Hi, we have a new job. A rental firm that hires out injection moulding cells wants its own four-jaw air gripper for the take-out robots, about 500 a year. It pulls round caps and cups, 35 to 38 mm across, out of the open mould. The mould still holds the part when we close on it, and it can sit up to 1 mm off centre. We mustn't drag it sideways. Parts weigh up to 0.5 kg with the sprue, come out at up to 120 °C and mark easily. The robot accelerates at up to 2 g. I want at least 15 N from each jaw at 5 bar, wherever on the jaw it grips.

Keep it within 140 mm from hose fitting to fingertips, 70 x 70 mm across with the jaws open, and 350 g. The jaws must reach at least 30 mm past the body. Robot brackets are up to 6 mm thick with a 14.5 mm hole; some frames take two M5 screws from the side instead, 20 mm apart. There is one air line, a hose of 6 mm bore on a 3/2 valve, filtered, 4 to 6 bar. With the air off the jaws must stand open. The robot has one 24 V input, good for 40 mA, and wants to know whether the gripper is open.

Hire units get knocked about and come back worn. Their fitter should be able to change a gripping face or a whole jaw at the bench with hand tools, and I'd like a million cycles between services. Aim for 120 euros to build, assembled. We have our own mills, lathes, sheet metal and welding, plus printers, and regular suppliers for castings, extrusions, stampings, plastic and rubber moulding, springs, heat treatment and plating.

**Design reasoning**

## What the grip has to do

A 0.5 kg part lifted at 2 g needs 0.5 × (9.81 + 19.6) = 14.7 N of friction. With an assumed coefficient of 0.3, for rubber on plastic with some release agent, four jaws must press with 12.3 N each. The 15 N asked for covers that. The hard case is 15 N at the fingertip, where the lever is longest.

The mould holds the part up to 1 mm off centre. Jaws that share one position would drag it, or leave a pad hanging free. They should share force instead.

## One cylinder or four

| Layout | At the brief's limits | Verdict |
|---|---|---|
| One axial piston, links to four fingers | Jaws move in step, so a part 1 mm off centre is pushed sideways; links and their pins are extra | Loses |
| Four parallel slides | Each needs a close guide that carries 15 N well below the body | Loses on cost |
| Four radial pistons, each pushing a lever | One pressure, four free positions; round bores and plain pivots | Chosen |

The pistons lie in the four arms of a cross-shaped body and push the fingers' tails outward, so the pads swing in. The jaws follow the part; the pads' shallow V grooves and, slightly, the return springs still press it toward the centre.

## Sizing the lever and the bore

The pivot is 14.5 mm from the axis. The pad's middle is 36 mm below it and the tip 49.5 mm. The piston pushes 20 mm above it with the jaws open, 18.4 mm closed.

- Tip torque needed: 15 × 49.5 = 743 N mm, or 40 N at the piston when closed.
- Add about 29 N for the return spring and 7 N for seal drag, both estimates: 76 N.
- A 15 mm bore at 5 bar gives 177 mm² × 0.5 = 88 N. A 14 mm bore gives 77 N, which leaves next to nothing for pivot friction; a 12 mm bore gives 57 N and fails.
- The line may fall to 4 bar, where 0.5 kg at 2 g still needs 12.3 N per jaw. The hardest hold is the far jaw on a 35 mm part 1 mm off centre: it stops at about 8°, where the spring takes 27 N. The 15 mm bore gives its tip (71 − 7 − 27) × 18.8 / 49.5 = 14.1 N, about 12.6 N if pivot friction takes a tenth. A 14 mm bore would give (62 − 6 − 27) × 18.8 / 49.5 = 11 N, about 10 N after friction, a fifth too little.
- A 16 mm bore doesn't fit: the bore floors lie 8 mm from the axis, and neighbouring bores of 8 mm radius would meet.

Closing takes 10° and 3.36 mm of piston stroke. At about 12° the corners of neighbouring pads would meet, so the finger's heel stops on the slot floor first, with about 2 mm left between pads.

## Body and air path

The arms are 20 mm wide, which leaves 2.5 mm beside each bore and 5.5 mm cheeks beside each 9 mm finger slot. The slot ends 1.5 mm below the bore, so the seal runs in an unbroken cylinder. A relief 12 mm across in the bore's floor lets air behind a seated piston.

Air enters through a hollow shank and a central chamber. A second M5 port in the head is plugged. It opens on a groove round the shank's spigot, so it works however the shank ends up turned. Barb and plug can change places when the side screws are used.

## Fingers that survive hire

At 6 bar the piston gives 106 N. The tail's neck is 3.5 mm thick and 8.85 mm wide: 106 × 11.2 / 18 mm³ = 66 MPa. Below the crank, where the finger widens into its plate, 43 N at the tip gives 43 × 28.5 / 28.4 mm³ = 43 MPa. Both are far below the yield of 6061-T6, about 275 MPa, which leaves room for knocks. Each grip swings the neck by at most 66 MPa, 33 MPa either side of the mean; bare 6061-T6 stands about 97 MPa, but hard anodising lowers that, so the million-cycle test must include the fingers.

Closed empty at 6 bar, the pivot carries 99 N from the piston, about 130 N from the heel stop and 58 N from the spring, roughly 290 N. Two PTFE-lined bushes, 3 mm bore by 3 mm long, see 290 / 18 = 16 MPa, against a rated 1260 / 9 = 140 MPa.

## Opening on one air line

With a single line, springs must open the jaws. One compression spring per finger sits 8 mm below the pivot, between a seat in the body and a pocket in the finger. Of 1 mm wire with 11.5 active coils, it has a rate of about 7.1 N/mm. From 24.7 mm free it gives 48 N at 18 mm and 58 N at 16.5 mm. The open force is 48 × 8 / 20 = 19 N at the piston, against 7 N of running seal drag and an estimated 13 to 19 N to break a resting seal loose. Before it opens, a jaw rests on a part or fully closed; even on a 38 mm part, at about 4°, the spring gives 52 × 8.3 / 19.4 = 22 N.

## Making 500 a year

A die for the body, at an assumed 15,000 euros, would add 30 euros to each of the first year's units, and the bores would still need machining. An extruded finger section would need only about 60 kg a year, little for a special die. Bar stock wins for both. The pad is the one piece that earns a mould.

| Piece | Material | Process | What it asks of the shape |
|---|---|---|---|
| Body | 6061-T6 | Milled from square bar, hard anodised | Four like arms, straight holes |
| Finger (4) | 6061-T6 | Milled from flat bar, hard anodised | One profile, rounded inside corners |
| Pad (4) | Silicone | Transfer moulded | Stems on the studs serve as sprues |
| Pistons (3 plain, 1 with magnet) | Stainless 303 | Turned | Round, with three grooves |
| Shank | 11SMnPb30 | Turned, cross drilled, nickel plated | Undercut behind the shoulder |
| Return spring (4) | Spring steel | Coiled | Closed ends |

Silicone takes 120 °C, where polyurethane softens. Stainless 303 is practically non-magnetic, so the magnet's field passes through it. The shank is steel because its thread is tightened at every hire, and a damaged one doesn't scrap the body.

## Bought parts and the signal

Bought: dowels 3 x 20, bushes, acetal guide rings, O-rings, magnet, two M14 x 1 nuts, barb, plug, fibre washers and a two-wire solid-state switch. The switch slides into a round groove across the head. The right piston travels along that groove and carries the magnet. The switch is on while that jaw is open. Its lead leaves along the groove and crosses no moving joint; the hose goes straight onto the barb.

## Assembly and bench repair

1. Lay the shank's O-ring in the head, screw in the shank with thread locker, and run on the nuts.
2. Fit plug and barb with their washers.
3. Put rings and seals on the pistons, glue in the magnet, and push the pistons into their bores.
4. Press the bushes into the fingers and pull the pads' studs through.
5. For each arm: spring, finger, then the dowel pressed through both cheeks.
6. Slide in the switch and tighten its screw.

To change a jaw, drive out one dowel; the other three stay in place. A new pad is pulled in by its stems, which are then cut flush.

## Check against the brief

| Target | Verdict |
|---|---|
| 500 a year | Suited by bar stock and one pad mould; the machine hours for 500 bodies, 2000 fingers and 2000 pistons are to be worked out |
| Parts 35 to 38 mm, 1 mm off centre | Met at 38 mm, missed at 35 mm on the pads' upper half: 43 mm between open pads leaves a 38 mm part 1.5 mm on the tight side; a 35 mm part is reached only by the lower half of the pads, or the far pad's lower 10 mm when it sits 1 mm off centre; how hard the jaws push it sideways is to be tested: off centre, the grooves of the two side pads can give up to 2 × 20.5 × 2.5 / 9.5 = 11 N at their tips before friction, and the long groove must be made shallower unless the mould is shown to hold the part against that. Question to the buyer: can every 35 mm part be taken that low on the pads? If not, the smaller parts need their own set of thicker, narrower pads, at the cost of a second mould |
| 15 N per jaw at 5 bar | To be tested: (88 − 7 − 29) × 18.4 / 49.5 = 19.3 N at the tip, fully closed, where no part is held; on a 35 mm part 1 mm off centre the far jaw stops at about 8°, where the spring takes 27 N, and its tip gives (88 − 7 − 27) × 18.8 / 49.5 = 20.5 N; pivot friction may take a tenth, leaving about 17 N closed and about 18 N on that part |
| 0.5 kg at 2 g | To be tested: at the fingertips 4 × 18 × 0.3 = 22 N at 5 bar and 4 × 12.6 × 0.3 = 15.1 N at 4 bar, against 14.7 N upward, with the friction assumed; the margin at 4 bar is thin; sideways the part can shift, since the jaws share pressure; how far 0.5 × 19.6 = 9.8 N moves it, and whether every pad keeps hold, must be worked out before release |
| 140 mm long | Met: 126 mm open, 128 mm closed |
| 70 x 70 mm open | Met: 63 x 63 mm, without the switch's lead |
| 350 g | 315 g estimated; to be weighed |
| 30 mm reach | Met: 37 mm |
| Bracket, side screws, hose | Met: M14 x 1 shank with two nuts, whose 17 mm of thread less 2 × 4.5 mm leaves 8 mm for a 6 mm bracket, two 5.5 mm holes at 20 mm for a frame that ends within 10 mm below them, 6 mm barb |
| Open with air off | Springs sized for it; full return to be tested |
| 24 V signal | Missed: it reads one jaw of four, and stays on while another hangs closed; to read all, each finger needs a small limit switch that closes only when that jaw is fully open, the four wired in series in place of the magnet and its switch; their room on the body and their life are still to be checked |
| 120 °C, no marks | Silicone suits the heat; marking to be tested |
| Bench repair | Met with punch, vice and knife; how many dowel changes the press fit stands is to be tested |
| A million cycles | To be tested |
| 120 euros | Not costed; machining times and suppliers' prices must be added up before release; served by bar stock, four like fingers, turned pistons and catalogue parts |

Losing air drops the part unless the robot traps the pressure. The manual packed with each gripper has to make this a condition of use: a non-return valve ahead of a 3/2 valve that stays put without power, and guards round the robot's whole path, since a torn hose still drops the part. The buyer has yet to say whether its cells have them.

The model that follows has neither the four limit switches nor a second set of pads. The switches hold up its release, and so do the buyer's answer on the pads' reach, the working-out of the part's sideways shift and the costing.

design.py (build123d, millimetres) builds the pieces and their assembly, and ends with product, the parts list, where each made piece names the folder of its shop programs. Its other words: bodies: what moves as one, the first standing still; joins: how the copies of a body hold; joints: a tree, each at 0 in the pose drawn; flexible: thin and springy; stops: copies that meet at the end of a range; followers: pushed along until they touch; springs: their two ends; cables: drawn only; order: each copy with the way it comes from, and how far; show: about six seconds of the product at work; stands: false if it is held, hung or bolted down; mounted: what a wall, door or bench holds; part_of: the larger machine; carries: the load of its use; yearly: how many are made in a year; spec: the ratings, loads, sizes and flows of such a product; drives: what moves each axis; tools: tool points with their payload.

FILE: design.py
"""Four-jaw angular pneumatic gripper. Four radial pistons push the fingers' tails out and close the pads; springs open them."""

from math import cos, pi, radians, sin, sqrt, tan

from build123d import *


JAWS = 4
JAW_ANGLES = [360 * k / JAWS for k in range(JAWS)]  # right, back, left, front

# Body: a cross of four arms under a flat head. Heights count from its underside.
BODY_W = 41
BODY_H = 56.5
ARM_W = 20
ARM_H = 40.5  # the front and back arms end under the head
ARM_EDGE_R = 1.5
ARM_ROOT_R = 2
ARM_FOOT_R = 3
EDGE_BREAK = 0.3
DRILL_POINT = 140
PIVOT_R = 14.5
PIVOT_Z = 12.5
PIN_D, PIN_L = 3, 20  # hardened dowel, ground to h6 to run in the finger's bushes
PIN_TAPER, PIN_TAPER_L, PIN_END_R = 15, 0.5, 0.24  # the end that goes in first, and the end that is struck
PIN_HOLE_D = 2.97  # press fit
PIN_LEAD = 0.5
SLOT_W = 9
SLOT_FLOOR_R = 8.5  # stops the closed finger
SLOT_END_Z = 22.5  # under the cylinder, which stays unbroken
SLOT_CORNER_R = 3.5

# Cylinders
BORE_Z = 31.5
BORE_MOUTH_D = 16
BORE_LEAD = 2  # the cone that eases the seal in
BORE_D = 15  # holds the payload at 4 bar too
BORE_FLOOR_R = 8  # seats the open piston
RELIEF_D, RELIEF_DEPTH = 12, 0.5  # lets the air behind the seated piston
FEED_D = 4  # from the chamber into each bore
CHAMBER_D = 6
CHAMBER_END_Z = 29

# Head
PORT_Z = 50.5
PORT_D, PORT_PITCH = 5, 0.8  # ISO 261 M5 air port
PORT_DRILL_D = PORT_D - PORT_PITCH
PORT_SPOT_D = 10.5
PORT_SPOT_DEPTH = 0.4
MOUNT_D, MOUNT_PITCH = 5.5, 20  # ISO 273 clearance for two M5 screws
GROOVE_D, GROOVE_MOUTH = 4.3, 3.5  # C-slot for 4 mm round cylinder switches
GROOVE_DEPTH = 2.5  # face to its centre
GROOVE_Z = ARM_H + GROOVE_MOUTH / 2
GROOVE_Y = -ARM_W / 2 + GROOVE_DEPTH
SEAT_D, SEAT_PITCH, SEAT_DEPTH = 10, 1, 12  # ISO 261 M10 x 1, for the shank's spigot
SEAT_DRILL_D, SEAT_DRILL_DEPTH = SEAT_D - SEAT_PITCH, SEAT_DEPTH + 1.5 * SEAT_PITCH
SEAT_CHAMFER_D = 10.2
RECESS_D, RECESS_DEPTH = 12.2, 0.8  # centres the shank's O-ring and squeezes it by 20%
SHANK_CORD = 1  # of that O-ring

# Shank. Heights count from its shoulder.
SHANK_D, SHANK_PITCH = 14, 1  # ISO 261 M14 x 1, for a bracket hole of 14.5
SHANK_H = 19
SHANK_COLLAR = 2
SHANK_CHAMFER = 0.7
SHANK_BORE_D = 3
SHANK_PORT_DEPTH = 6.5
SHANK_DRILL_DEPTH = 9
SPIGOT_L = SEAT_DEPTH - 1.5 * SEAT_PITCH  # screwed into the head at 12 N m
UNDERCUT_D, UNDERCUT_W = 8.4, 1.5  # lets the shoulder seat
GALLERY_D, GALLERY_W = 8, 2.5  # leads the side inlet's air round the spigot, however it comes to stand
GALLERY_Z = PORT_Z - BODY_H
GALLERY_LEAD = 0.6  # chamfer where the thread starts again
CROSS_HOLE_D = 2  # from the gallery into the air way

# Finger. Sizes count from its pivot: x outward, z up.
FINGER_PLAY = 0.15
FINGER_W = SLOT_W - FINGER_PLAY
BACK_X = 10
SHOULDER_Z, SHOULDER_R = 14, 15
TAIL_TOP, TAIL_ANGLE = 24, 32
TAIL_X = 6.5  # the tail's neck stands just off the body
THROAT_Z = 14.5  # where the neck turns in to the nose, inside the bore's mouth
NOSE_X, NOSE_Z, NOSE_R = 7.5, 20, 6  # centre and radius of the nose, which bears from 1 above the piston's axis to 0.6 below it
CHIN_Z, CHIN_R = 17.5, 2
BOSS_X, BOSS_TOP, BOSS_R = -4.5, 3, 3
WAIST_Z = 5
CLOSE = 10  # its swing, at whose end the heel lies flat on the slot's floor
HEEL_R = 0.5
CRANK_Z, CRANK_ANGLE, CRANK_R, KNUCKLE_R = -9.5, 45, 8, 5
UNDER_ANGLE = 29
INSIDE_R = 4.5
PLATE_X, PLATE_T = 13, 4
PLATE_W, PLATE_H = 22.5, 27
PLATE_NECK_R = 3
TIP_Z = -49.5
PAD_Z = TIP_Z + PLATE_H / 2
STUD_PITCH_Y, STUD_PITCH_Z = 12, 14
STUD_D = 3.6
STUD_BORE_D, STUD_BORE_DEPTH = 5.8, 2

# Pivot bushes: two in each finger, lined with PTFE, rated 1.26 kN each against 145 N.
BUSH_D, BUSH_L = 4.5, 3  # ISO 3547 wrapped bush, in an H7 seat
BUSH_BORE_D = 3.03  # as pressed in
BUSH_LEAD, BUSH_LEAD_ANGLE, BUSH_CHAMFER, BUSH_JOINT = 0.5, 20, 0.15, 0.14
BUSH_Y = FINGER_W / 2 - EDGE_BREAK - BUSH_L  # pressed to the foot of the seat's chamfer

# Pad: two crossing V grooves hold round work lengthwise or crosswise.
PAD_T = 6
PAD_CORNER_R = 0.8
VEE_W = 19
VEE_CROSS, VEE_LONG = 2, 2.5  # their depths
TEETH, TOOTH_H = 20, 0.3
STUD_HEAD_D, STUD_RIM, STUD_CONE = 5.2, 0.7, 1
STUD_STRETCH = 0.2  # the necks are short, so the heads draw the pad onto the plate
STEM_D = 3
STEM_L = 10  # moulded on to pull each stud through, then cut off flush

# Piston: stainless, to bear the finger's nose and let the magnet's field through. It rides on a plastic ring at each end; its metal never meets the bore.
PISTON_D, PISTON_CHAMFER = 14.6, 0.2
PISTON_L = PIVOT_R + NOSE_X - NOSE_R - BORE_FLOOR_R
GUIDE_T, GUIDE_W, GUIDE_GAP = 1, 1.5, 1  # split guide ring
GUIDE_PLAY = 0.08
GUIDE_GROOVE_D, GUIDE_GROOVE_W = BORE_D - GUIDE_PLAY - 2 * GUIDE_T, 1.6
LAND = 0.6
GUIDE_ZS = (LAND + GUIDE_GROOVE_W / 2, PISTON_L - LAND - GUIDE_GROOVE_W / 2)
SEAL_GROOVE_D, SEAL_GROOVE_W, SEAL_Z = 12.3, 1.9, PISTON_L / 2  # squeezes the O-ring by 10%, as a moving air seal wants
CORD = 1.5  # of that O-ring
PISTON_GROOVES = [(GUIDE_ZS[0], GUIDE_GROOVE_D, GUIDE_GROOVE_W), (SEAL_Z, SEAL_GROOVE_D, SEAL_GROOVE_W), (GUIDE_ZS[1], GUIDE_GROOVE_D, GUIDE_GROOVE_W)]
MAGNET_D, MAGNET_T = 8, 4
MAGNET_SEAT_D, MAGNET_SEAT_DEPTH = 8.2, 7  # leaves a glue line, and sets the magnet where its field at the switch falls fastest
MAGNET_LEAD_ANGLE = 120

# Return spring: 48 N open, 58 N closed. That is 19 and 29 N at the piston, whose seal drags with 7 N and breaks away at 13 to 19 N.
SPRING_DROP = 8  # below the pivot
SPRING_D, SPRING_WIRE, SPRING_COILS, SPRING_FREE = 6, 1, 11.5, 24.7  # EN 10270-1 DH wire
SPRING_SEAT_D = 6.4
SPRING_FLOOR_R = 4  # its seat in the body
SPRING_FLOOR_X = 7.5  # its seat in the finger
SPRING_LEAD = 0.5  # chamfer of that seat
FORK_X = 1  # the heel is forked this deep, to swing past the spring
RAMP_D, RAMP_DROP = 5.8, 1.7  # a cone in the fork's floor lifts the spring's free end into the seat
SPRING_FITTED = PIVOT_R + SPRING_FLOOR_X - SPRING_FLOOR_R

# Bought fittings
NUT_AF, NUT_T = 21, 4.5
NUT_RISE, NUT_GAP = 2.2, 0.6
NUT_TURNS = (13, 10)
HEX_LAND, HEX_CHAMFER = 0.96, 30  # a hexagon's end face as a share of its flats, and the angle of its chamfer
FITTING_AF, BARB_HEX_H = 8, 3
PLUG_HEX_H = 2.5
FITTING_THREAD_L = 5
FITTING_TIP_D = 8.8  # over the hexagon's turned corners
BARB_ROOT_D, BARB_D = 5.4, 7  # for hose of 6 mm bore
BARB_BORE_D = 2.5
BARB_NECK, BARB_L, BARBS = 2.5, 3.6, 2
BARB_TURN, PLUG_TURN = 22, -6
WASHER_D = 9  # DIN 7603
WASHER_BORE_D = 5.2
WASHER_T, WASHER_FITTED = 1, 0.9  # squeezed by 10% as its fitting is screwed down at 1 N m

# Cylinder switch. Sizes count from its screw. It senses at the middle of its case: on above 3 mT, off below 2.6.
# The magnet gives it 4 mT with the jaws open, 2.3 on a 40 mm part and 0.3 closed, so it is on while they are open.
# Slid to the right, it trips as much later in the stroke, and tells a gripped part from none.
SWITCH_D = 4
SWITCH_RIB_W, SWITCH_TOP = 3.1, 2.2
SWITCH_CLAMP_L, SWITCH_CASE_L = 4.5, 11.5
SWITCH_X = -0.3
SWITCH_SCREW_D, SWITCH_SCREW_PITCH = 2.5, 0.45
SWITCH_SCREW_TIP_D, DRIVER_SLOT_W, DRIVER_SLOT_DEPTH = 0.8, 0.4, 0.6
SMALL_CHAMFER = 0.2
LAMP_X, LAMP_L, LAMP_W, LAMP_T = 7.2, 2.4, 2.6, 0.8
LEAD_D, LEAD_RISE = 2.6, 3.5
LIP_RISE = sqrt(GROOVE_D**2 - GROOVE_MOUTH**2) / 2
SWITCH_LIFT = LIP_RISE - sqrt(SWITCH_D**2 - GROOVE_MOUTH**2) / 2  # its screw jacks it against the groove's lips

# Travel and force
BODY_LIFT = -TIP_Z - PIVOT_Z
STROKE = round(NOSE_X * (cos(radians(CLOSE)) - 1) + NOSE_Z * sin(radians(CLOSE)), 2)
WORKING_BAR, TOP_BAR = 5, 6
WORKING_N, TOP_N = (round(pi * BORE_D**2 / 4 * bar / 10) for bar in (WORKING_BAR, TOP_BAR))  # of the air on one piston
SEAL_DRAG_N = 7
RATED_N, PEAK_N = WORKING_N - SEAL_DRAG_N, TOP_N - SEAL_DRAG_N
PAYLOAD_KG = 0.5
LEAST_GRIP_N = 15  # at the working pressure; closed, each pad gives 27 N at its middle or 19 N at its tip, before the joint's friction

ON_BASE = (Align.CENTER, Align.CENTER, Align.MIN)
HANGING = (Align.CENTER, Align.CENTER, Align.MAX)


def arm_plane(angle, radius, z=0):
    """A plane across one arm of the body, looking outward; its y is up."""
    out = Vector(cos(radians(angle)), sin(radians(angle)), 0)
    return Plane(origin=out * radius + Vector(0, 0, z), x_dir=(-out.Y, out.X, 0), z_dir=out)


def point_length(diameter):
    """How far a drill's point leads its full diameter."""
    return diameter / 2 / tan(radians(DRILL_POINT / 2))


def corner(sketch, x, y):
    """The corner of a sketch that lies nearest to a point."""
    return sketch.vertices().sort_by_distance((x, y, 0))[0]


def make_body():
    rim = BODY_W / 2
    with BuildPart() as body:
        # Cross section with rounded edges; the front and back arms stop short of the head.
        with BuildSketch() as cross:
            RectangleRounded(BODY_W, ARM_W, ARM_EDGE_R)
            RectangleRounded(ARM_W, BODY_W, ARM_EDGE_R)
            fillet(cross.vertices().sort_by_distance((0, 0, 0))[:JAWS], ARM_ROOT_R)
        extrude(amount=ARM_H)
        with BuildSketch(Plane.XY.offset(ARM_H)):
            RectangleRounded(BODY_W, ARM_W, ARM_EDGE_R)
        extrude(amount=BODY_H - ARM_H)
        chamfer(body.edges().group_by(Axis.Z)[-1], EDGE_BREAK)

        # Rounded foot of each arm
        for plane in (Plane.XZ, Plane.YZ):
            with BuildSketch(plane) as side:
                Rectangle(BODY_W, 2 * BODY_H, align=(Align.CENTER, Align.MIN))
                fillet(side.vertices().group_by(Axis.Y)[0], ARM_FOOT_R)
            extrude(amount=BODY_W, both=True, mode=Mode.INTERSECT)

        for angle in JAW_ANGLES:
            # Finger slot and its lead-in
            with BuildSketch(arm_plane(angle, SLOT_FLOOR_R)):
                RectangleRounded(SLOT_W, 2 * SLOT_END_Z, SLOT_CORNER_R)
            extrude(amount=rim, mode=Mode.SUBTRACT)
            with BuildSketch(arm_plane(angle, rim)):
                RectangleRounded(SLOT_W + 2 * EDGE_BREAK, 2 * (SLOT_END_Z + EDGE_BREAK), SLOT_CORNER_R + EDGE_BREAK)
            extrude(amount=-EDGE_BREAK, taper=45, mode=Mode.SUBTRACT)

            # Cylinder with its lead-in, relieved floor and feed hole, and the spring's seat
            with Locations(arm_plane(angle, rim, BORE_Z)):
                Hole(BORE_D / 2, rim - BORE_FLOOR_R)
                Cone(BORE_D / 2, BORE_MOUTH_D / 2, BORE_LEAD, align=HANGING, mode=Mode.SUBTRACT)
            with Locations(arm_plane(angle, BORE_FLOOR_R, BORE_Z)):
                CounterBoreHole(FEED_D / 2, RELIEF_D / 2, RELIEF_DEPTH, BORE_FLOOR_R)
            with Locations(arm_plane(angle, SLOT_FLOOR_R, PIVOT_Z - SPRING_DROP)):
                CounterSinkHole(SPRING_SEAT_D / 2, SPRING_SEAT_D / 2 + EDGE_BREAK, SLOT_FLOOR_R - SPRING_FLOOR_R, 90)

            # The neighbouring arms' pin holes, halfway from this side
            with Locations(arm_plane(angle, ARM_W / 2, PIVOT_Z)):
                with GridLocations(2 * PIVOT_R, 0, 2, 1):
                    CounterSinkHole(PIN_HOLE_D / 2, PIN_D / 2 + PIN_LEAD, ARM_W / 2, 90)

        # Head: mounting holes, side inlet and switch groove
        for angle in JAW_ANGLES[1::2]:
            with Locations(arm_plane(angle, ARM_W / 2, PORT_Z)):
                with GridLocations(MOUNT_PITCH, 0, 2, 1):
                    CounterSinkHole(MOUNT_D / 2, MOUNT_D / 2 + EDGE_BREAK, ARM_W / 2, 90)
        with Locations(arm_plane(JAW_ANGLES[-1], ARM_W / 2, PORT_Z)):
            CounterBoreHole(PORT_D / 2, PORT_SPOT_D / 2, PORT_SPOT_DEPTH, ARM_W / 2)
        with BuildSketch(Plane.YZ):
            with Locations((GROOVE_Y, GROOVE_Z)):
                Circle(GROOVE_D / 2)
                Rectangle(GROOVE_DEPTH, GROOVE_MOUTH, align=(Align.MAX, Align.CENTER))
        extrude(amount=rim, both=True, mode=Mode.SUBTRACT)

        # Tapped seat of the shank, and the air chamber under it
        with Locations((0, 0, BODY_H)):
            CounterBoreHole(SEAT_D / 2, RECESS_D / 2, RECESS_DEPTH, SEAT_DEPTH)
            Hole(SEAT_DRILL_D / 2, SEAT_DRILL_DEPTH)
            Hole(CHAMBER_D / 2, BODY_H - CHAMBER_END_Z)
        for z, diameter in ((BODY_H - SEAT_DRILL_DEPTH, SEAT_DRILL_D), (CHAMBER_END_Z, CHAMBER_D)):
            with Locations((0, 0, z)):
                Cone(0, diameter / 2, point_length(diameter), align=HANGING, mode=Mode.SUBTRACT)
        with Locations((0, 0, BODY_H - RECESS_DEPTH)):
            Cone(0, SEAT_CHAMFER_D / 2, SEAT_CHAMFER_D / 2, align=HANGING, mode=Mode.SUBTRACT)
    return body.part


def finger_profile():
    """The finger seen along its pivot."""
    outer_x = PLATE_X + PLATE_T
    knuckle = (outer_x, CRANK_Z - (outer_x - BACK_X) * tan(radians(CRANK_ANGLE)))
    armpit = (PLATE_X, -PIVOT_Z - PLATE_X * tan(radians(UNDER_ANGLE)))
    tail_tip = (BACK_X - (TAIL_TOP - SHOULDER_Z) * tan(radians(TAIL_ANGLE)), TAIL_TOP)
    nose_top = (NOSE_X - sqrt(NOSE_R**2 - (TAIL_TOP - NOSE_Z) ** 2), TAIL_TOP)
    chin = (NOSE_X - sqrt(NOSE_R**2 - (NOSE_Z - CHIN_Z) ** 2), CHIN_Z)
    shoulder, crank = (BACK_X, SHOULDER_Z), (BACK_X, CRANK_Z)
    throat, waist, boss = (TAIL_X, THROAT_Z), (TAIL_X, WAIST_Z), (BOSS_X, BOSS_TOP)
    floor_x, swing = SLOT_FLOOR_R - PIVOT_R, radians(CLOSE)
    heel_top = (BOSS_X, (floor_x - BOSS_X * cos(swing)) / sin(swing))
    heel = ((floor_x + PIVOT_Z * sin(swing)) / cos(swing), -PIVOT_Z)
    with BuildSketch() as profile:
        with BuildLine():
            Polyline(chin, throat, waist, boss, heel_top, heel, (0, -PIVOT_Z), armpit, (PLATE_X, TIP_Z), (outer_x, TIP_Z), knuckle, crank, shoulder, tail_tip, nose_top)
            ThreePointArc(nose_top, (NOSE_X - NOSE_R, NOSE_Z), chin)
        make_face()
        for point, radius in ((shoulder, SHOULDER_R), (crank, CRANK_R), (knuckle, KNUCKLE_R), (armpit, INSIDE_R), (heel, HEEL_R), (boss, BOSS_R), (waist, INSIDE_R), (throat, INSIDE_R), (chin, CHIN_R)):
            fillet(corner(profile, *point), radius)
    return profile.sketch


def make_finger():
    profile = finger_profile()
    with BuildPart() as finger:
        with BuildSketch(Plane.XZ):
            add(profile)
        extrude(amount=PLATE_W / 2, both=True)

        # Thinned to the slot's width above the plate
        with BuildSketch(Plane.YZ) as front:
            with Locations((0, TIP_Z)):
                Rectangle(PLATE_W, PLATE_H, align=(Align.CENTER, Align.MIN))
                Rectangle(FINGER_W, TAIL_TOP - TIP_Z, align=(Align.CENTER, Align.MIN))
            fillet([corner(front, side * FINGER_W / 2, TIP_Z + PLATE_H) for side in (-1, 1)], PLATE_NECK_R)
        extrude(amount=PLATE_X + PLATE_T, both=True, mode=Mode.INTERSECT)

        # Seat of the bushes, and stud holes
        with Locations(Plane.XZ.offset(FINGER_W / 2), Plane.ZX.offset(FINGER_W / 2)):
            CounterSinkHole(BUSH_D / 2, BUSH_D / 2 + EDGE_BREAK, FINGER_W / 2, 90)
        with Locations(arm_plane(0, PLATE_X + PLATE_T, PAD_Z)):
            with GridLocations(STUD_PITCH_Y, STUD_PITCH_Z, 2, 2):
                CounterBoreHole(STUD_D / 2, STUD_BORE_D / 2, STUD_BORE_DEPTH, PLATE_T)
        with Locations(arm_plane(180, -PLATE_X, PAD_Z)):
            with GridLocations(STUD_PITCH_Y, STUD_PITCH_Z, 2, 2):
                Cone(STUD_D / 2, STUD_D / 2 + EDGE_BREAK, EDGE_BREAK, align=HANGING, mode=Mode.SUBTRACT)

        # Spring seat, and the fork in the heel with its ramp
        with Locations(arm_plane(180, -BOSS_X, -SPRING_DROP)):
            CounterSinkHole(SPRING_SEAT_D / 2, SPRING_SEAT_D / 2 + SPRING_LEAD, SPRING_FLOOR_X - BOSS_X, 90)
        with BuildSketch(arm_plane(0, BOSS_X, -SPRING_DROP)):
            Rectangle(SPRING_SEAT_D, PIVOT_Z, align=(Align.CENTER, Align.MAX))
        extrude(amount=FORK_X - BOSS_X, mode=Mode.SUBTRACT)
        with Locations(arm_plane(0, FORK_X, -SPRING_DROP - RAMP_DROP)):
            Cone(RAMP_D / 2, 0, RAMP_D / 2, align=ON_BASE, mode=Mode.SUBTRACT)
    return finger.part


def toothed_line(depth_at):
    """The pad's serrated face from end to end, sunk by depth_at(z)."""
    heights = [PLATE_H * (k - TEETH) / (2 * TEETH) for k in range(2 * TEETH + 1)]
    return [(-PAD_T + depth_at(z) + TOOTH_H * (k % 2 == 0), z) for k, z in enumerate(heights)]


def make_pad():
    """Its back lies on x = 0, with the studs toward +x."""
    neck = PLATE_T - STUD_BORE_DEPTH - STUD_STRETCH
    with BuildPart() as pad:
        # Serrated block with the cross groove
        with BuildSketch(Plane.XZ):
            Polygon(*toothed_line(lambda z: VEE_CROSS * max(0, 1 - abs(z) / (VEE_W / 2))), (0, PLATE_H / 2), (0, -PLATE_H / 2), align=None)
        extrude(amount=PLATE_W / 2, both=True)

        # Long groove, serrated alike
        with BuildSketch(Plane.XZ, mode=Mode.PRIVATE) as groove:
            Polygon(*toothed_line(lambda z: VEE_LONG), (-2 * PAD_T, PLATE_H / 2), (-2 * PAD_T, -PLATE_H / 2), align=None)
        for side in (-1, 1):
            extrude(groove.sketch, amount=PLATE_W, dir=(-VEE_LONG, side * VEE_W / 2, 0), mode=Mode.SUBTRACT)
        with BuildSketch(Plane.YZ):
            RectangleRounded(PLATE_W, PLATE_H, PAD_CORNER_R)
        extrude(amount=-PAD_T, mode=Mode.INTERSECT)

        # Headed studs, with what is left of their stems
        with Locations(Plane.YZ):
            with GridLocations(STUD_PITCH_Y, STUD_PITCH_Z, 2, 2):
                Cylinder(STUD_D / 2, neck, align=ON_BASE)
                Cylinder(STEM_D / 2, PLATE_T, align=ON_BASE)
                with Locations((0, 0, neck)):
                    Cylinder(STUD_HEAD_D / 2, STUD_RIM, align=ON_BASE)
                with Locations((0, 0, neck + STUD_RIM)):
                    Cone(STUD_HEAD_D / 2, STEM_D / 2, STUD_CONE, align=ON_BASE)
    return pad.part


def make_piston():
    """Its back lies on z = 0; it goes in either way round."""
    with BuildPart() as piston:
        Cylinder(PISTON_D / 2, PISTON_L, align=ON_BASE)
        chamfer(piston.edges().filter_by(GeomType.CIRCLE), PISTON_CHAMFER)
        for z, diameter, width in PISTON_GROOVES:
            with BuildSketch(Plane.XY.offset(z)):
                Circle(BORE_D / 2)
                Circle(diameter / 2, mode=Mode.SUBTRACT)
            extrude(amount=width / 2, both=True, mode=Mode.SUBTRACT)
    return piston.part


def make_magnet_piston():
    blank = make_piston()
    with BuildPart() as piston:
        add(blank)
        with Locations(Plane.YX):
            CounterSinkHole(MAGNET_SEAT_D / 2, MAGNET_SEAT_D / 2 + EDGE_BREAK, MAGNET_SEAT_DEPTH, MAGNET_LEAD_ANGLE)
    return piston.part


def make_shank():
    rim, spigot = SHANK_D / 2, SEAT_D / 2
    with BuildPart() as shank:
        with BuildSketch(Plane.XZ):
            Polygon((0, -SPIGOT_L), (spigot - SHANK_CHAMFER, -SPIGOT_L), (spigot, SHANK_CHAMFER - SPIGOT_L), (spigot, 0), (rim, 0),
                    (rim, SHANK_H - SHANK_CHAMFER), (rim - SHANK_CHAMFER, SHANK_H), (0, SHANK_H), align=None)
        revolve(axis=Axis.Z)

        # Undercut and air gallery in the spigot's thread
        with BuildSketch(Plane.XZ):
            with Locations((UNDERCUT_D / 2, 0)):
                Rectangle(rim, UNDERCUT_W, align=(Align.MIN, Align.MAX))
            with Locations((GALLERY_D / 2, GALLERY_Z)):
                Rectangle(rim, GALLERY_W, align=(Align.MIN, Align.CENTER))
            with Locations((spigot, GALLERY_Z + GALLERY_W / 2)):
                Polygon((-GALLERY_LEAD, 0), (0, 0), (0, GALLERY_LEAD), align=None)
        revolve(axis=Axis.Z, mode=Mode.SUBTRACT)

        # Air port, air way and cross hole
        with Locations((0, 0, SHANK_H)):
            CounterSinkHole(PORT_D / 2, PORT_D / 2 + EDGE_BREAK, SHANK_PORT_DEPTH, 90)
            Hole(PORT_DRILL_D / 2, SHANK_DRILL_DEPTH)
        with Locations((0, 0, SHANK_H - SHANK_DRILL_DEPTH)):
            CounterSinkHole(SHANK_BORE_D / 2, PORT_DRILL_D / 2, None, DRILL_POINT)
        with Locations(Plane.YX.offset(SPIGOT_L)):
            CounterSinkHole(SHANK_BORE_D / 2, SHANK_BORE_D / 2 + EDGE_BREAK, SHANK_H, 90)
        with Locations(arm_plane(JAW_ANGLES[1], spigot, GALLERY_Z)):
            Hole(CROSS_HOLE_D / 2)
    return shank.part


def make_return_spring():
    with BuildPart() as spring:
        Cylinder(SPRING_D / 2, SPRING_FITTED, align=ON_BASE)
        Hole(SPRING_D / 2 - SPRING_WIRE)
    return spring.part


def make_hexagon(across_flats, height):
    """A hexagon on z = 0 with its corners turned off."""
    flat, tip = across_flats / 2, across_flats / sqrt(3)
    land = HEX_LAND * flat
    drop = (across_flats - land) * tan(radians(HEX_CHAMFER))
    with BuildPart() as hexagon:
        with BuildSketch():
            RegularPolygon(tip, 6)
        extrude(amount=height)
        for z, way in ((0, 1), (height, -1)):
            with BuildSketch(Plane.XZ):
                Polygon((land, z), (across_flats, z), (across_flats, z + way * drop), align=None)
            revolve(axis=Axis.Z, mode=Mode.SUBTRACT)
    return hexagon.part


def make_lock_nut():
    blank = make_hexagon(NUT_AF, NUT_T)
    with BuildPart() as nut:
        add(blank)
        Hole(SHANK_D / 2)
    return nut.part


def make_port_plug(head_height=PLUG_HEX_H):
    """The face that seals lies on z = 0."""
    head = make_hexagon(FITTING_AF, head_height)
    with BuildPart() as plug:
        add(head)
        Cylinder(FITTING_TIP_D / 2, head_height, align=ON_BASE, mode=Mode.INTERSECT)
        Cylinder(PORT_D / 2, FITTING_THREAD_L, align=HANGING)
        chamfer(plug.edges().group_by(Axis.Z)[0], PORT_PITCH / 2)
    return plug.part


def make_hose_barb():
    base = make_port_plug(BARB_HEX_H)
    with BuildPart() as barb:
        add(base)
        with Locations((0, 0, BARB_HEX_H)):
            Cylinder(BARB_ROOT_D / 2, BARB_NECK, align=ON_BASE)
        with Locations(*[(0, 0, BARB_HEX_H + BARB_NECK + k * BARB_L) for k in range(BARBS)]):
            Cone(BARB_D / 2, BARB_ROOT_D / 2, BARB_L, align=ON_BASE)
        Hole(BARB_BORE_D / 2)
    return barb.part


def make_sealing_washer():
    """It has its free thickness, and overlaps its seats by its squeeze."""
    with BuildPart() as washer:
        with Locations((0, 0, WASHER_FITTED / 2)):
            Cylinder(WASHER_D / 2, WASHER_T)
        Hole(WASHER_BORE_D / 2)
    return washer.part


def make_pivot_pin():
    with BuildPart() as pin:
        with Locations((0, 0, PIN_TAPER_L)):
            Cylinder(PIN_D / 2, PIN_L - PIN_TAPER_L, align=ON_BASE)
        fillet(pin.edges().sort_by(Axis.Z)[-1], PIN_END_R)
        Cone(PIN_D / 2 - PIN_TAPER_L * tan(radians(PIN_TAPER)), PIN_D / 2, PIN_TAPER_L, align=ON_BASE)
    return pin.part


def make_pivot_bush():
    """Its joint lies toward +x, the side that bears no load."""
    with BuildPart() as bush:
        Cylinder(BUSH_D / 2, BUSH_L, align=ON_BASE)
        chamfer(bush.edges().filter_by(GeomType.CIRCLE), BUSH_LEAD, BUSH_LEAD * tan(radians(BUSH_LEAD_ANGLE)), reference=bush.faces().filter_by(GeomType.CYLINDER)[0])
        with Locations(Plane.YX, Plane.XY.offset(BUSH_L)):
            CounterSinkHole(BUSH_BORE_D / 2, BUSH_BORE_D / 2 + BUSH_CHAMFER, BUSH_L, 90)
        Box(BUSH_D, BUSH_JOINT, BUSH_L, align=(Align.MIN, Align.CENTER, Align.MIN), mode=Mode.SUBTRACT)
    return bush.part


def make_guide_ring():
    with BuildPart() as ring:
        Cylinder(GUIDE_GROOVE_D / 2 + GUIDE_T, GUIDE_W)
        chamfer(ring.edges().filter_by(GeomType.CIRCLE), SMALL_CHAMFER)
        Hole(GUIDE_GROOVE_D / 2)
        Box(BORE_D, GUIDE_GAP, GUIDE_W, align=(Align.MIN, Align.CENTER, Align.CENTER), mode=Mode.SUBTRACT)
    return ring.part


def make_piston_seal():
    """Both O-rings are drawn round; they overlap their seats by their squeeze."""
    with BuildPart() as seal:
        Torus((SEAL_GROOVE_D + CORD) / 2, CORD / 2)
    return seal.part


def make_shank_seal():
    with BuildPart() as seal:
        Torus((SEAT_D + SHANK_CORD) / 2, SHANK_CORD / 2)
    return seal.part


def make_magnet():
    with BuildPart() as magnet:
        Cylinder(MAGNET_D / 2, MAGNET_T, align=ON_BASE)
        chamfer(magnet.edges().filter_by(GeomType.CIRCLE), SMALL_CHAMFER)
    return magnet.part


def switch_section(x):
    """The switch's round body and the rib that stands in the groove's mouth."""
    with BuildSketch(Plane.YZ.offset(x)) as section:
        Circle(SWITCH_D / 2)
        Rectangle(SWITCH_RIB_W, SWITCH_TOP, align=(Align.CENTER, Align.MIN))
    return section.sketch


def make_switch_clamp():
    section = switch_section(-SWITCH_CLAMP_L / 2)
    with BuildPart() as clamp:
        extrude(section, amount=SWITCH_CLAMP_L)
        chamfer(clamp.edges().filter_by(Axis.Y).group_by(Axis.Z)[-1], SMALL_CHAMFER)
        with Locations((0, 0, SWITCH_TOP)):
            CounterSinkHole(SWITCH_SCREW_D / 2, SWITCH_SCREW_D / 2 + SMALL_CHAMFER, None, 90)
    return clamp.part


def make_switch_lamp():
    with BuildPart() as lamp:
        with BuildSketch(Plane.XY.offset(SWITCH_TOP)):
            with Locations((LAMP_X, 0)):
                RectangleRounded(LAMP_L, LAMP_W, LAMP_T)
        extrude(amount=-LAMP_T)
    return lamp.part


def make_switch_case():
    section, lamp = switch_section(SWITCH_CLAMP_L / 2), make_switch_lamp()
    with BuildPart() as case:
        extrude(section, amount=SWITCH_CASE_L)
        add(lamp, mode=Mode.SUBTRACT)
    return case.part


def make_switch_screw():
    """A slotted grub screw; its point stands on the floor of the groove."""
    tip_z = -SWITCH_LIFT - sqrt(GROOVE_D**2 - SWITCH_SCREW_TIP_D**2) / 2
    with BuildPart() as screw:
        with Locations((0, 0, tip_z)):
            Cylinder(SWITCH_SCREW_D / 2, SWITCH_TOP - tip_z, align=ON_BASE)
        chamfer(screw.edges().group_by(Axis.Z)[0], (SWITCH_SCREW_D - SWITCH_SCREW_TIP_D) / 2)
        chamfer(screw.edges().group_by(Axis.Z)[-1], SMALL_CHAMFER)
        with Locations((0, 0, SWITCH_TOP)):
            Box(SWITCH_SCREW_D, DRIVER_SLOT_W, DRIVER_SLOT_DEPTH, align=HANGING, mode=Mode.SUBTRACT)
    return screw.part


def on_arm(angle, radius, z):
    """A place on one arm, z above the body's underside, with its own z pointing outward."""
    return Location(arm_plane(angle, radius, BODY_LIFT + z))


def point(angle, radius, z):
    return [round(v, 3) for v in on_arm(angle, radius, z).position]


def outward(angle):
    return [round(cos(radians(angle))), round(sin(radians(angle))), 0]


HEAD_TOP = BODY_LIFT + BODY_H
BARB_TOP = HEAD_TOP + SHANK_H + WASHER_FITTED + BARB_HEX_H + BARB_NECK + BARBS * BARB_L
RIGHT, _, _, FRONT = JAW_ANGLES
PIVOTS = [Rot(0, 0, angle) * Pos(PIVOT_R, 0, BODY_LIFT + PIVOT_Z) for angle in JAW_ANGLES]
SWITCH_Y, SWITCH_Z = GROOVE_Y - SWITCH_LIFT, BODY_LIFT + GROOVE_Z
SWITCH_PLACE = Pos(SWITCH_X, SWITCH_Y, SWITCH_Z) * Rot(90, 0, 0)
SPOT_R = ARM_W / 2 - PORT_SPOT_DEPTH

if __name__ == "__main__":
    finger, pad, pin, spring = make_finger(), make_pad(), make_pivot_pin(), make_return_spring()
    piston, seal = make_piston(), make_piston_seal()
    nut, washer, bush, ring = make_lock_nut(), make_sealing_washer(), make_pivot_bush(), make_guide_ring()
    assembly = Compound(children=[
        Pos(0, 0, BODY_LIFT) * make_body(),  # Body-1
        Pos(0, 0, HEAD_TOP) * make_shank(),  # Shank-1
        Pos(0, 0, HEAD_TOP - RECESS_DEPTH / 2) * make_shank_seal(),  # Shank seal-1
        *[Pos(0, 0, HEAD_TOP + NUT_RISE + k * (NUT_T + NUT_GAP)) * Rot(0, 0, turn) * nut for k, turn in enumerate(NUT_TURNS)],  # Lock nut
        Pos(0, 0, HEAD_TOP + SHANK_H) * washer,  # Sealing washer-1
        Pos(0, 0, HEAD_TOP + SHANK_H + WASHER_FITTED) * Rot(0, 0, BARB_TURN) * make_hose_barb(),  # Hose barb-1
        on_arm(FRONT, SPOT_R, PORT_Z) * washer,  # Sealing washer-2
        on_arm(FRONT, SPOT_R + WASHER_FITTED, PORT_Z) * Rot(0, 0, PLUG_TURN) * make_port_plug(),  # Port plug-1
        on_arm(RIGHT, BORE_FLOOR_R, BORE_Z) * make_magnet_piston(),  # Magnet piston-1
        *[on_arm(angle, BORE_FLOOR_R, BORE_Z) * piston for angle in JAW_ANGLES[1:]],  # Piston
        *[on_arm(angle, BORE_FLOOR_R + SEAL_Z, BORE_Z) * seal for angle in JAW_ANGLES],  # Piston seal
        *[on_arm(angle, BORE_FLOOR_R + z, BORE_Z) * ring for angle in JAW_ANGLES for z in GUIDE_ZS],  # Guide ring
        on_arm(RIGHT, BORE_FLOOR_R + MAGNET_SEAT_DEPTH - MAGNET_T, BORE_Z) * make_magnet(),  # Magnet-1
        *[on_arm(angle, SPRING_FLOOR_R, PIVOT_Z - SPRING_DROP) * spring for angle in JAW_ANGLES],  # Return spring
        *[pivot * finger for pivot in PIVOTS],  # Finger
        *[pivot * Rot(turn, 0, 0) * Pos(0, 0, BUSH_Y) * bush for pivot in PIVOTS for turn in (90, -90)],  # Pivot bush
        *[pivot * Pos(PLATE_X, 0, PAD_Z) * pad for pivot in PIVOTS],  # Pad
        *[pivot * Pos(0, -PIN_L / 2, 0) * Rot(-90, 0, 0) * pin for pivot in PIVOTS],  # Pivot pin
        SWITCH_PLACE * make_switch_case(),  # Switch case-1
        SWITCH_PLACE * make_switch_lamp(),  # Switch lamp-1
        SWITCH_PLACE * make_switch_clamp(),  # Switch clamp-1
        SWITCH_PLACE * make_switch_screw(),  # Switch screw-1
    ])


def thread(male, d, pitch, start, end):
    return {"male": male, "d": d, "pitch": pitch, "from": start, "to": end}


NUMBERED = list(enumerate(JAW_ANGLES, 1))
MAGNET_OF = {1: "Magnet-1"}  # only in the piston that travels along the switch
PISTON_OF = {n: "Magnet piston-1" if n in MAGNET_OF else f"Piston-{n - 1}" for n, _ in NUMBERED}
BLACKENED = "#626a92 blackened stainless steel"
ANODISED = "#d2c0cf hard anodised aluminium"
SWITCH = "two-wire solid-state magnetic switch for a 4 mm cylinder slot, 24 V DC 40 mA, 3 mT, with lamp, clamp screw and lead"
SWITCH_PARTS = ["Switch case-1", "Switch lamp-1", "Switch clamp-1", "Switch screw-1"]
FITTING_THREAD = thread(True, PORT_D, PORT_PITCH, [0, 0, 0], [0, 0, -FITTING_THREAD_L])
UP = [0, 0, 1]


def pair(name, n):
    """The two copies of a piece that belong to jaw n."""
    return [f"{name}-{2 * n - 1}", f"{name}-{2 * n}"]


def piston_steps(n, angle):
    """Bore, seal, rings and the face that pushes the finger are greased."""
    rear, front = pair("Guide ring", n)
    aside = [{"put": [PISTON_OF[n]]},
             {"put": [rear], "from": outward(angle + 180), "travel": 4},
             {"put": [front], "from": outward(angle), "travel": 4},
             {"put": [f"Piston seal-{n}"], "from": outward(angle + 180), "travel": 6}]
    if n in MAGNET_OF:
        aside.append({"put": [MAGNET_OF[n]], "from": outward(angle + 180), "travel": 10})
    return [{"group": f"piston {n}", "steps": aside}, {"put": [f"@piston {n}"], "from": outward(angle), "travel": 20}]


def finger_steps(n, angle):
    """The arm is turned up, so that the spring stands in its seat. The finger's flanks are greased; it is held down while the pin goes through."""
    bushes = [{"put": [bush], "from": outward(angle + turn), "travel": 12} for bush, turn in zip(pair("Pivot bush", n), (-90, 90))]
    aside = [{"put": [f"Finger-{n}"]}, *bushes, {"put": [f"Pad-{n}"], "from": outward(angle + 180), "travel": 8}]
    return [{"group": f"finger {n}", "steps": aside},
            {"put": [f"Return spring-{n}"], "from": outward(angle), "travel": 20},
            {"put": [f"@finger {n}"], "from": outward(angle), "travel": 20},
            {"put": [f"Pivot pin-{n}"], "from": outward(angle + 90), "travel": 32}]


def fitting_steps(name, fitting, washer, way):
    aside = [{"put": [fitting]}, {"put": [washer], "from": [-v for v in way], "travel": 7}]
    return [{"group": name, "steps": aside}, {"put": [f"@{name}"], "from": way, "travel": 12}]


def all_pistons(stroke):
    return {f"piston {n}": stroke for n, _ in NUMBERED}


product = {
    "name": "Four-jaw angular pneumatic gripper",
    "yearly": 500,
    "pieces": {
        "Body": {"folder": "body", "material": "aluminium 6061-T6", "finish": ANODISED, "threads": [
            thread(False, PORT_D, PORT_PITCH, [0, -SPOT_R, PORT_Z], [0, -SEAT_D / 2, PORT_Z]),
            thread(False, SEAT_D, SEAT_PITCH, [0, 0, BODY_H - RECESS_DEPTH], [0, 0, BODY_H - SEAT_DEPTH])]},
        "Finger": {"folder": "finger", "material": "aluminium 6061-T6", "finish": ANODISED},
        "Pad": {"folder": "pad", "material": "silicone", "finish": "#2c24d4 rubber"},
        "Piston": {"folder": "piston", "material": "stainless steel 303", "finish": BLACKENED},
        "Magnet piston": {"folder": "magnet_piston", "material": "stainless steel 303", "finish": BLACKENED},
        "Shank": {"folder": "shank", "material": "free-cutting steel 11SMnPb30", "finish": "#5c5660 black nickel steel", "threads": [
            thread(True, SHANK_D, SHANK_PITCH, [0, 0, SHANK_H], [0, 0, SHANK_COLLAR]),
            thread(True, SEAT_D, SEAT_PITCH, [0, 0, -SPIGOT_L], [0, 0, -UNDERCUT_W]),
            thread(False, PORT_D, PORT_PITCH, [0, 0, SHANK_H], [0, 0, SHANK_H - SHANK_PORT_DEPTH])]},
        "Return spring": {"folder": "return_spring", "material": "spring steel", "finish": "dark grey phosphated steel"},
        "Pivot pin": {"bought": "hardened dowel pin 3 h6 x 20, steel, ground", "material": "hardened steel, 60 HRC", "finish": "ground steel", "grams": 1.11},
        "Pivot bush": {"bought": "wrapped composite bush 3 x 4.5 x 3", "material": "mild steel strip with sintered bronze and PTFE lining", "finish": "tin-plated steel", "grams": 0.2},
        "Guide ring": {"bought": "split piston guide ring 15 x 13 x 1.5, POM", "material": "acetal (POM)", "finish": "white plastic", "grams": 0.09, "flexible": True},
        "Piston seal": {"bought": "ORING 12x1.5", "material": "rubber NBR"},
        "Shank seal": {"bought": "ORING 10x1", "material": "rubber NBR"},
        "Magnet": {"bought": "MAGNET 8x4"},
        "Lock nut": {"bought": "thin panel nut M14x1, hexagon 21, 4.5 thick, nickel-plated steel", "material": "steel", "finish": "bright nickel", "grams": 7.8,
                     "threads": [thread(False, SHANK_D, SHANK_PITCH, [0, 0, 0], [0, 0, NUT_T])]},
        "Hose barb": {"bought": "hose barb fitting M5, hose 6 mm, straight, nickel-plated brass", "material": "brass", "finish": "bright nickel", "grams": 3.9, "threads": [FITTING_THREAD]},
        "Port plug": {"bought": "blanking plug M5, hexagon head 8, nickel-plated brass", "material": "brass", "finish": "bright nickel", "grams": 2.1, "threads": [FITTING_THREAD]},
        "Sealing washer": {"bought": "flat sealing ring DIN 7603 5 x 9 x 1, red vulcanised fibre, for M5", "material": "vulcanised fibre", "finish": "#d8283c fibre", "grams": 0.05},
        "Switch case": {"bought": SWITCH, "material": "PBT-GF30", "finish": "white plastic", "grams": 0.3},
        "Switch lamp": {"bought": SWITCH, "material": "PC", "finish": "#e00818 plastic", "grams": 0.01},
        "Switch clamp": {"bought": SWITCH, "material": "brass", "finish": "bright nickel", "grams": 0.35,
                         "threads": [thread(False, SWITCH_SCREW_D, SWITCH_SCREW_PITCH, [0, 0, SWITCH_TOP], [0, 0, -SWITCH_D / 2])]},
        "Switch screw": {"bought": SWITCH, "material": "stainless steel", "finish": "stainless steel", "grams": 0.15,
                         "threads": [thread(True, SWITCH_SCREW_D, SWITCH_SCREW_PITCH, [0, 0, SWITCH_TOP], [0, 0, -SWITCH_D / 2])]},
    },
    "bodies": {
        "frame": ["Body-1"],
        **{f"piston {n}": [PISTON_OF[n], f"Piston seal-{n}", *pair("Guide ring", n), *([MAGNET_OF[n]] if n in MAGNET_OF else [])] for n, _ in NUMBERED},
        **{f"finger {n}": [f"Finger-{n}", f"Pad-{n}", *pair("Pivot bush", n)] for n, _ in NUMBERED},
    },
    "joins": [
        *[[f"Pivot pin-{n}", "Body-1", "press"] for n, _ in NUMBERED],
        *[[bush, f"Finger-{n}", "press"] for n, _ in NUMBERED for bush in pair("Pivot bush", n)],
        *[[f"Pad-{n}", f"Finger-{n}", "snap"] for n, _ in NUMBERED],  # the studs are pulled through by their stems, which are cut off only then
        *[[magnet, PISTON_OF[n], "glue"] for n, magnet in MAGNET_OF.items()],
        ["Shank-1", "Body-1", "glue"],  # high-strength thread locker, below the gallery
        *[["Switch case-1", part, "glue"] for part in ("Switch lamp-1", "Switch clamp-1")],  # potted as one by the switch's maker
    ],
    "joints": [
        *[{"name": f"piston {n}", "type": "slide", "on": "frame", "moves": f"piston {n}", "at": point(angle, BORE_FLOOR_R + PISTON_L / 2, BORE_Z), "axis": outward(angle), "range": [0, STROKE]} for n, angle in NUMBERED],
        *[{"name": f"finger {n}", "type": "hinge", "on": "frame", "moves": f"finger {n}", "at": point(angle, PIVOT_R, PIVOT_Z), "axis": outward(angle + 90), "range": [0, CLOSE]} for n, angle in NUMBERED],
    ],
    "followers": [{"joint": f"finger {n}", "between": [f"Finger-{n}", PISTON_OF[n]], "toward": -1} for n, _ in NUMBERED],
    "stops": [
        *[{"joint": f"piston {n}", "at": 0, "between": [PISTON_OF[n], "Body-1"]} for n, _ in NUMBERED],
        *[{"joint": f"finger {n}", "at": CLOSE, "between": [f"Finger-{n}", "Body-1"]} for n, _ in NUMBERED],
    ],
    "springs": [{"copy": f"Return spring-{n}", "from": ["frame", point(angle, SPRING_FLOOR_R, PIVOT_Z - SPRING_DROP)],
                 "to": [f"finger {n}", point(angle, PIVOT_R + SPRING_FLOOR_X, PIVOT_Z - SPRING_DROP)]} for n, angle in NUMBERED],
    # One valve feeds all four cylinders. They share its pressure, only push, and can't be set one by one
    "drives": [{"joint": f"piston {n}", "by": ["Body-1", PISTON_OF[n]], "rated": RATED_N, "peak": PEAK_N, "speed": 50, "brake": False} for n, _ in NUMBERED],
    "tools": [{"on": "Body-1", "at": [0, 0, PLATE_H / 2], "payload_kg": PAYLOAD_KG}],
    "carries": [{"on": [f"Pad-{n}" for n, _ in NUMBERED], "newtons": round(9.81 * PAYLOAD_KG)}],
    # Air: 4 to 6 bar from the host robot's 3/2 valve, through barb, shank and chamber to all four pistons. Venting it opens the jaws.
    # The grip is rated at 5 bar. The jaws share pressure, not position, so they settle on a part where the mould holds it.
    # 24 V DC, 40 mA at most, from the host's gripper input: out on the brown core of the white lead, through sensor and lamp, back on the blue.
    # Valve, supply, fuse and stop circuit are the host's. The lead is potted into the switch; of its 2 m only the start is drawn
    "cables": [{"d": LEAD_D, "finish": "white plastic", "through": [
        ["frame", [SWITCH_X + SWITCH_CLAMP_L / 2 + SWITCH_CASE_L, SWITCH_Y, SWITCH_Z], [1, 0, 0]],
        ["frame", [BODY_W / 2 + 1, SWITCH_Y, SWITCH_Z], [1, 0, 0]],
        ["frame", [BODY_W, SWITCH_Y, SWITCH_Z + LEAD_RISE], [1, 0, 0.25]]]}],
    "order": [
        {"put": ["Body-1"]},
        {"put": ["Shank seal-1"], "from": UP, "travel": 5},
        {"put": ["Shank-1"], "from": UP, "travel": 15},  # turned by a stud driver on its mounting thread
        {"put": ["Lock nut-1"], "from": UP, "travel": 20},
        {"put": ["Lock nut-2"], "from": UP, "travel": 15},
        *fitting_steps("plug", "Port plug-1", "Sealing washer-2", outward(FRONT)),
        *fitting_steps("barb", "Hose barb-1", "Sealing washer-1", UP),
        *[step for n, angle in NUMBERED for step in piston_steps(n, angle)],
        *[step for n, angle in NUMBERED for step in finger_steps(n, angle)],
        {"put": SWITCH_PARTS, "from": [1, 0, 0], "travel": 26},
    ],
    "show": [
        {"move": all_pistons(STROKE), "seconds": 1.2},
        {"move": all_pistons(STROKE), "seconds": 0.6},
        {"move": all_pistons(0), "seconds": 1.2},
        {"move": all_pistons(STROKE), "seconds": 1.2},
        {"move": all_pistons(STROKE), "seconds": 0.6},
        {"move": all_pistons(0), "seconds": 1.2},
    ],
    "stands": False,
    "mounted": ["Shank-1"],  # the two nuts clamp the host's bracket between them, up to 6 thick
    "part_of": "take-out robot of an injection moulding machine",
    "spec": {
        "grams": 315,
        "volts": 24,
        "mates": [["Shank-1", "M14x1"], ["Body-1", f"holes {MOUNT_PITCH}"]],
        "work": [{"drive": f"piston {n}", "by": "fluid", "out": f"finger {n}", "travel": CLOSE, "newtons": LEAST_GRIP_N * -PAD_Z, "rated": RATED_N} for n, _ in NUMBERED],
        "loads": [{"in": "Body-1", "bar": TOP_BAR}, *[{"on": f"Pad-{n}", "newtons": round(TOP_N * NOSE_Z / -PAD_Z), "way": outward(angle)} for n, angle in NUMBERED]],
        # Each way ends behind its piston, and the air leaves the way it came
        "flows": [{"of": "air", "bar": TOP_BAR, "in": [0, 0, BARB_TOP - 1], "out": point(angle, BORE_FLOOR_R - 1, BORE_Z), "bore": 2} for angle in JAW_ANGLES],
    },
}
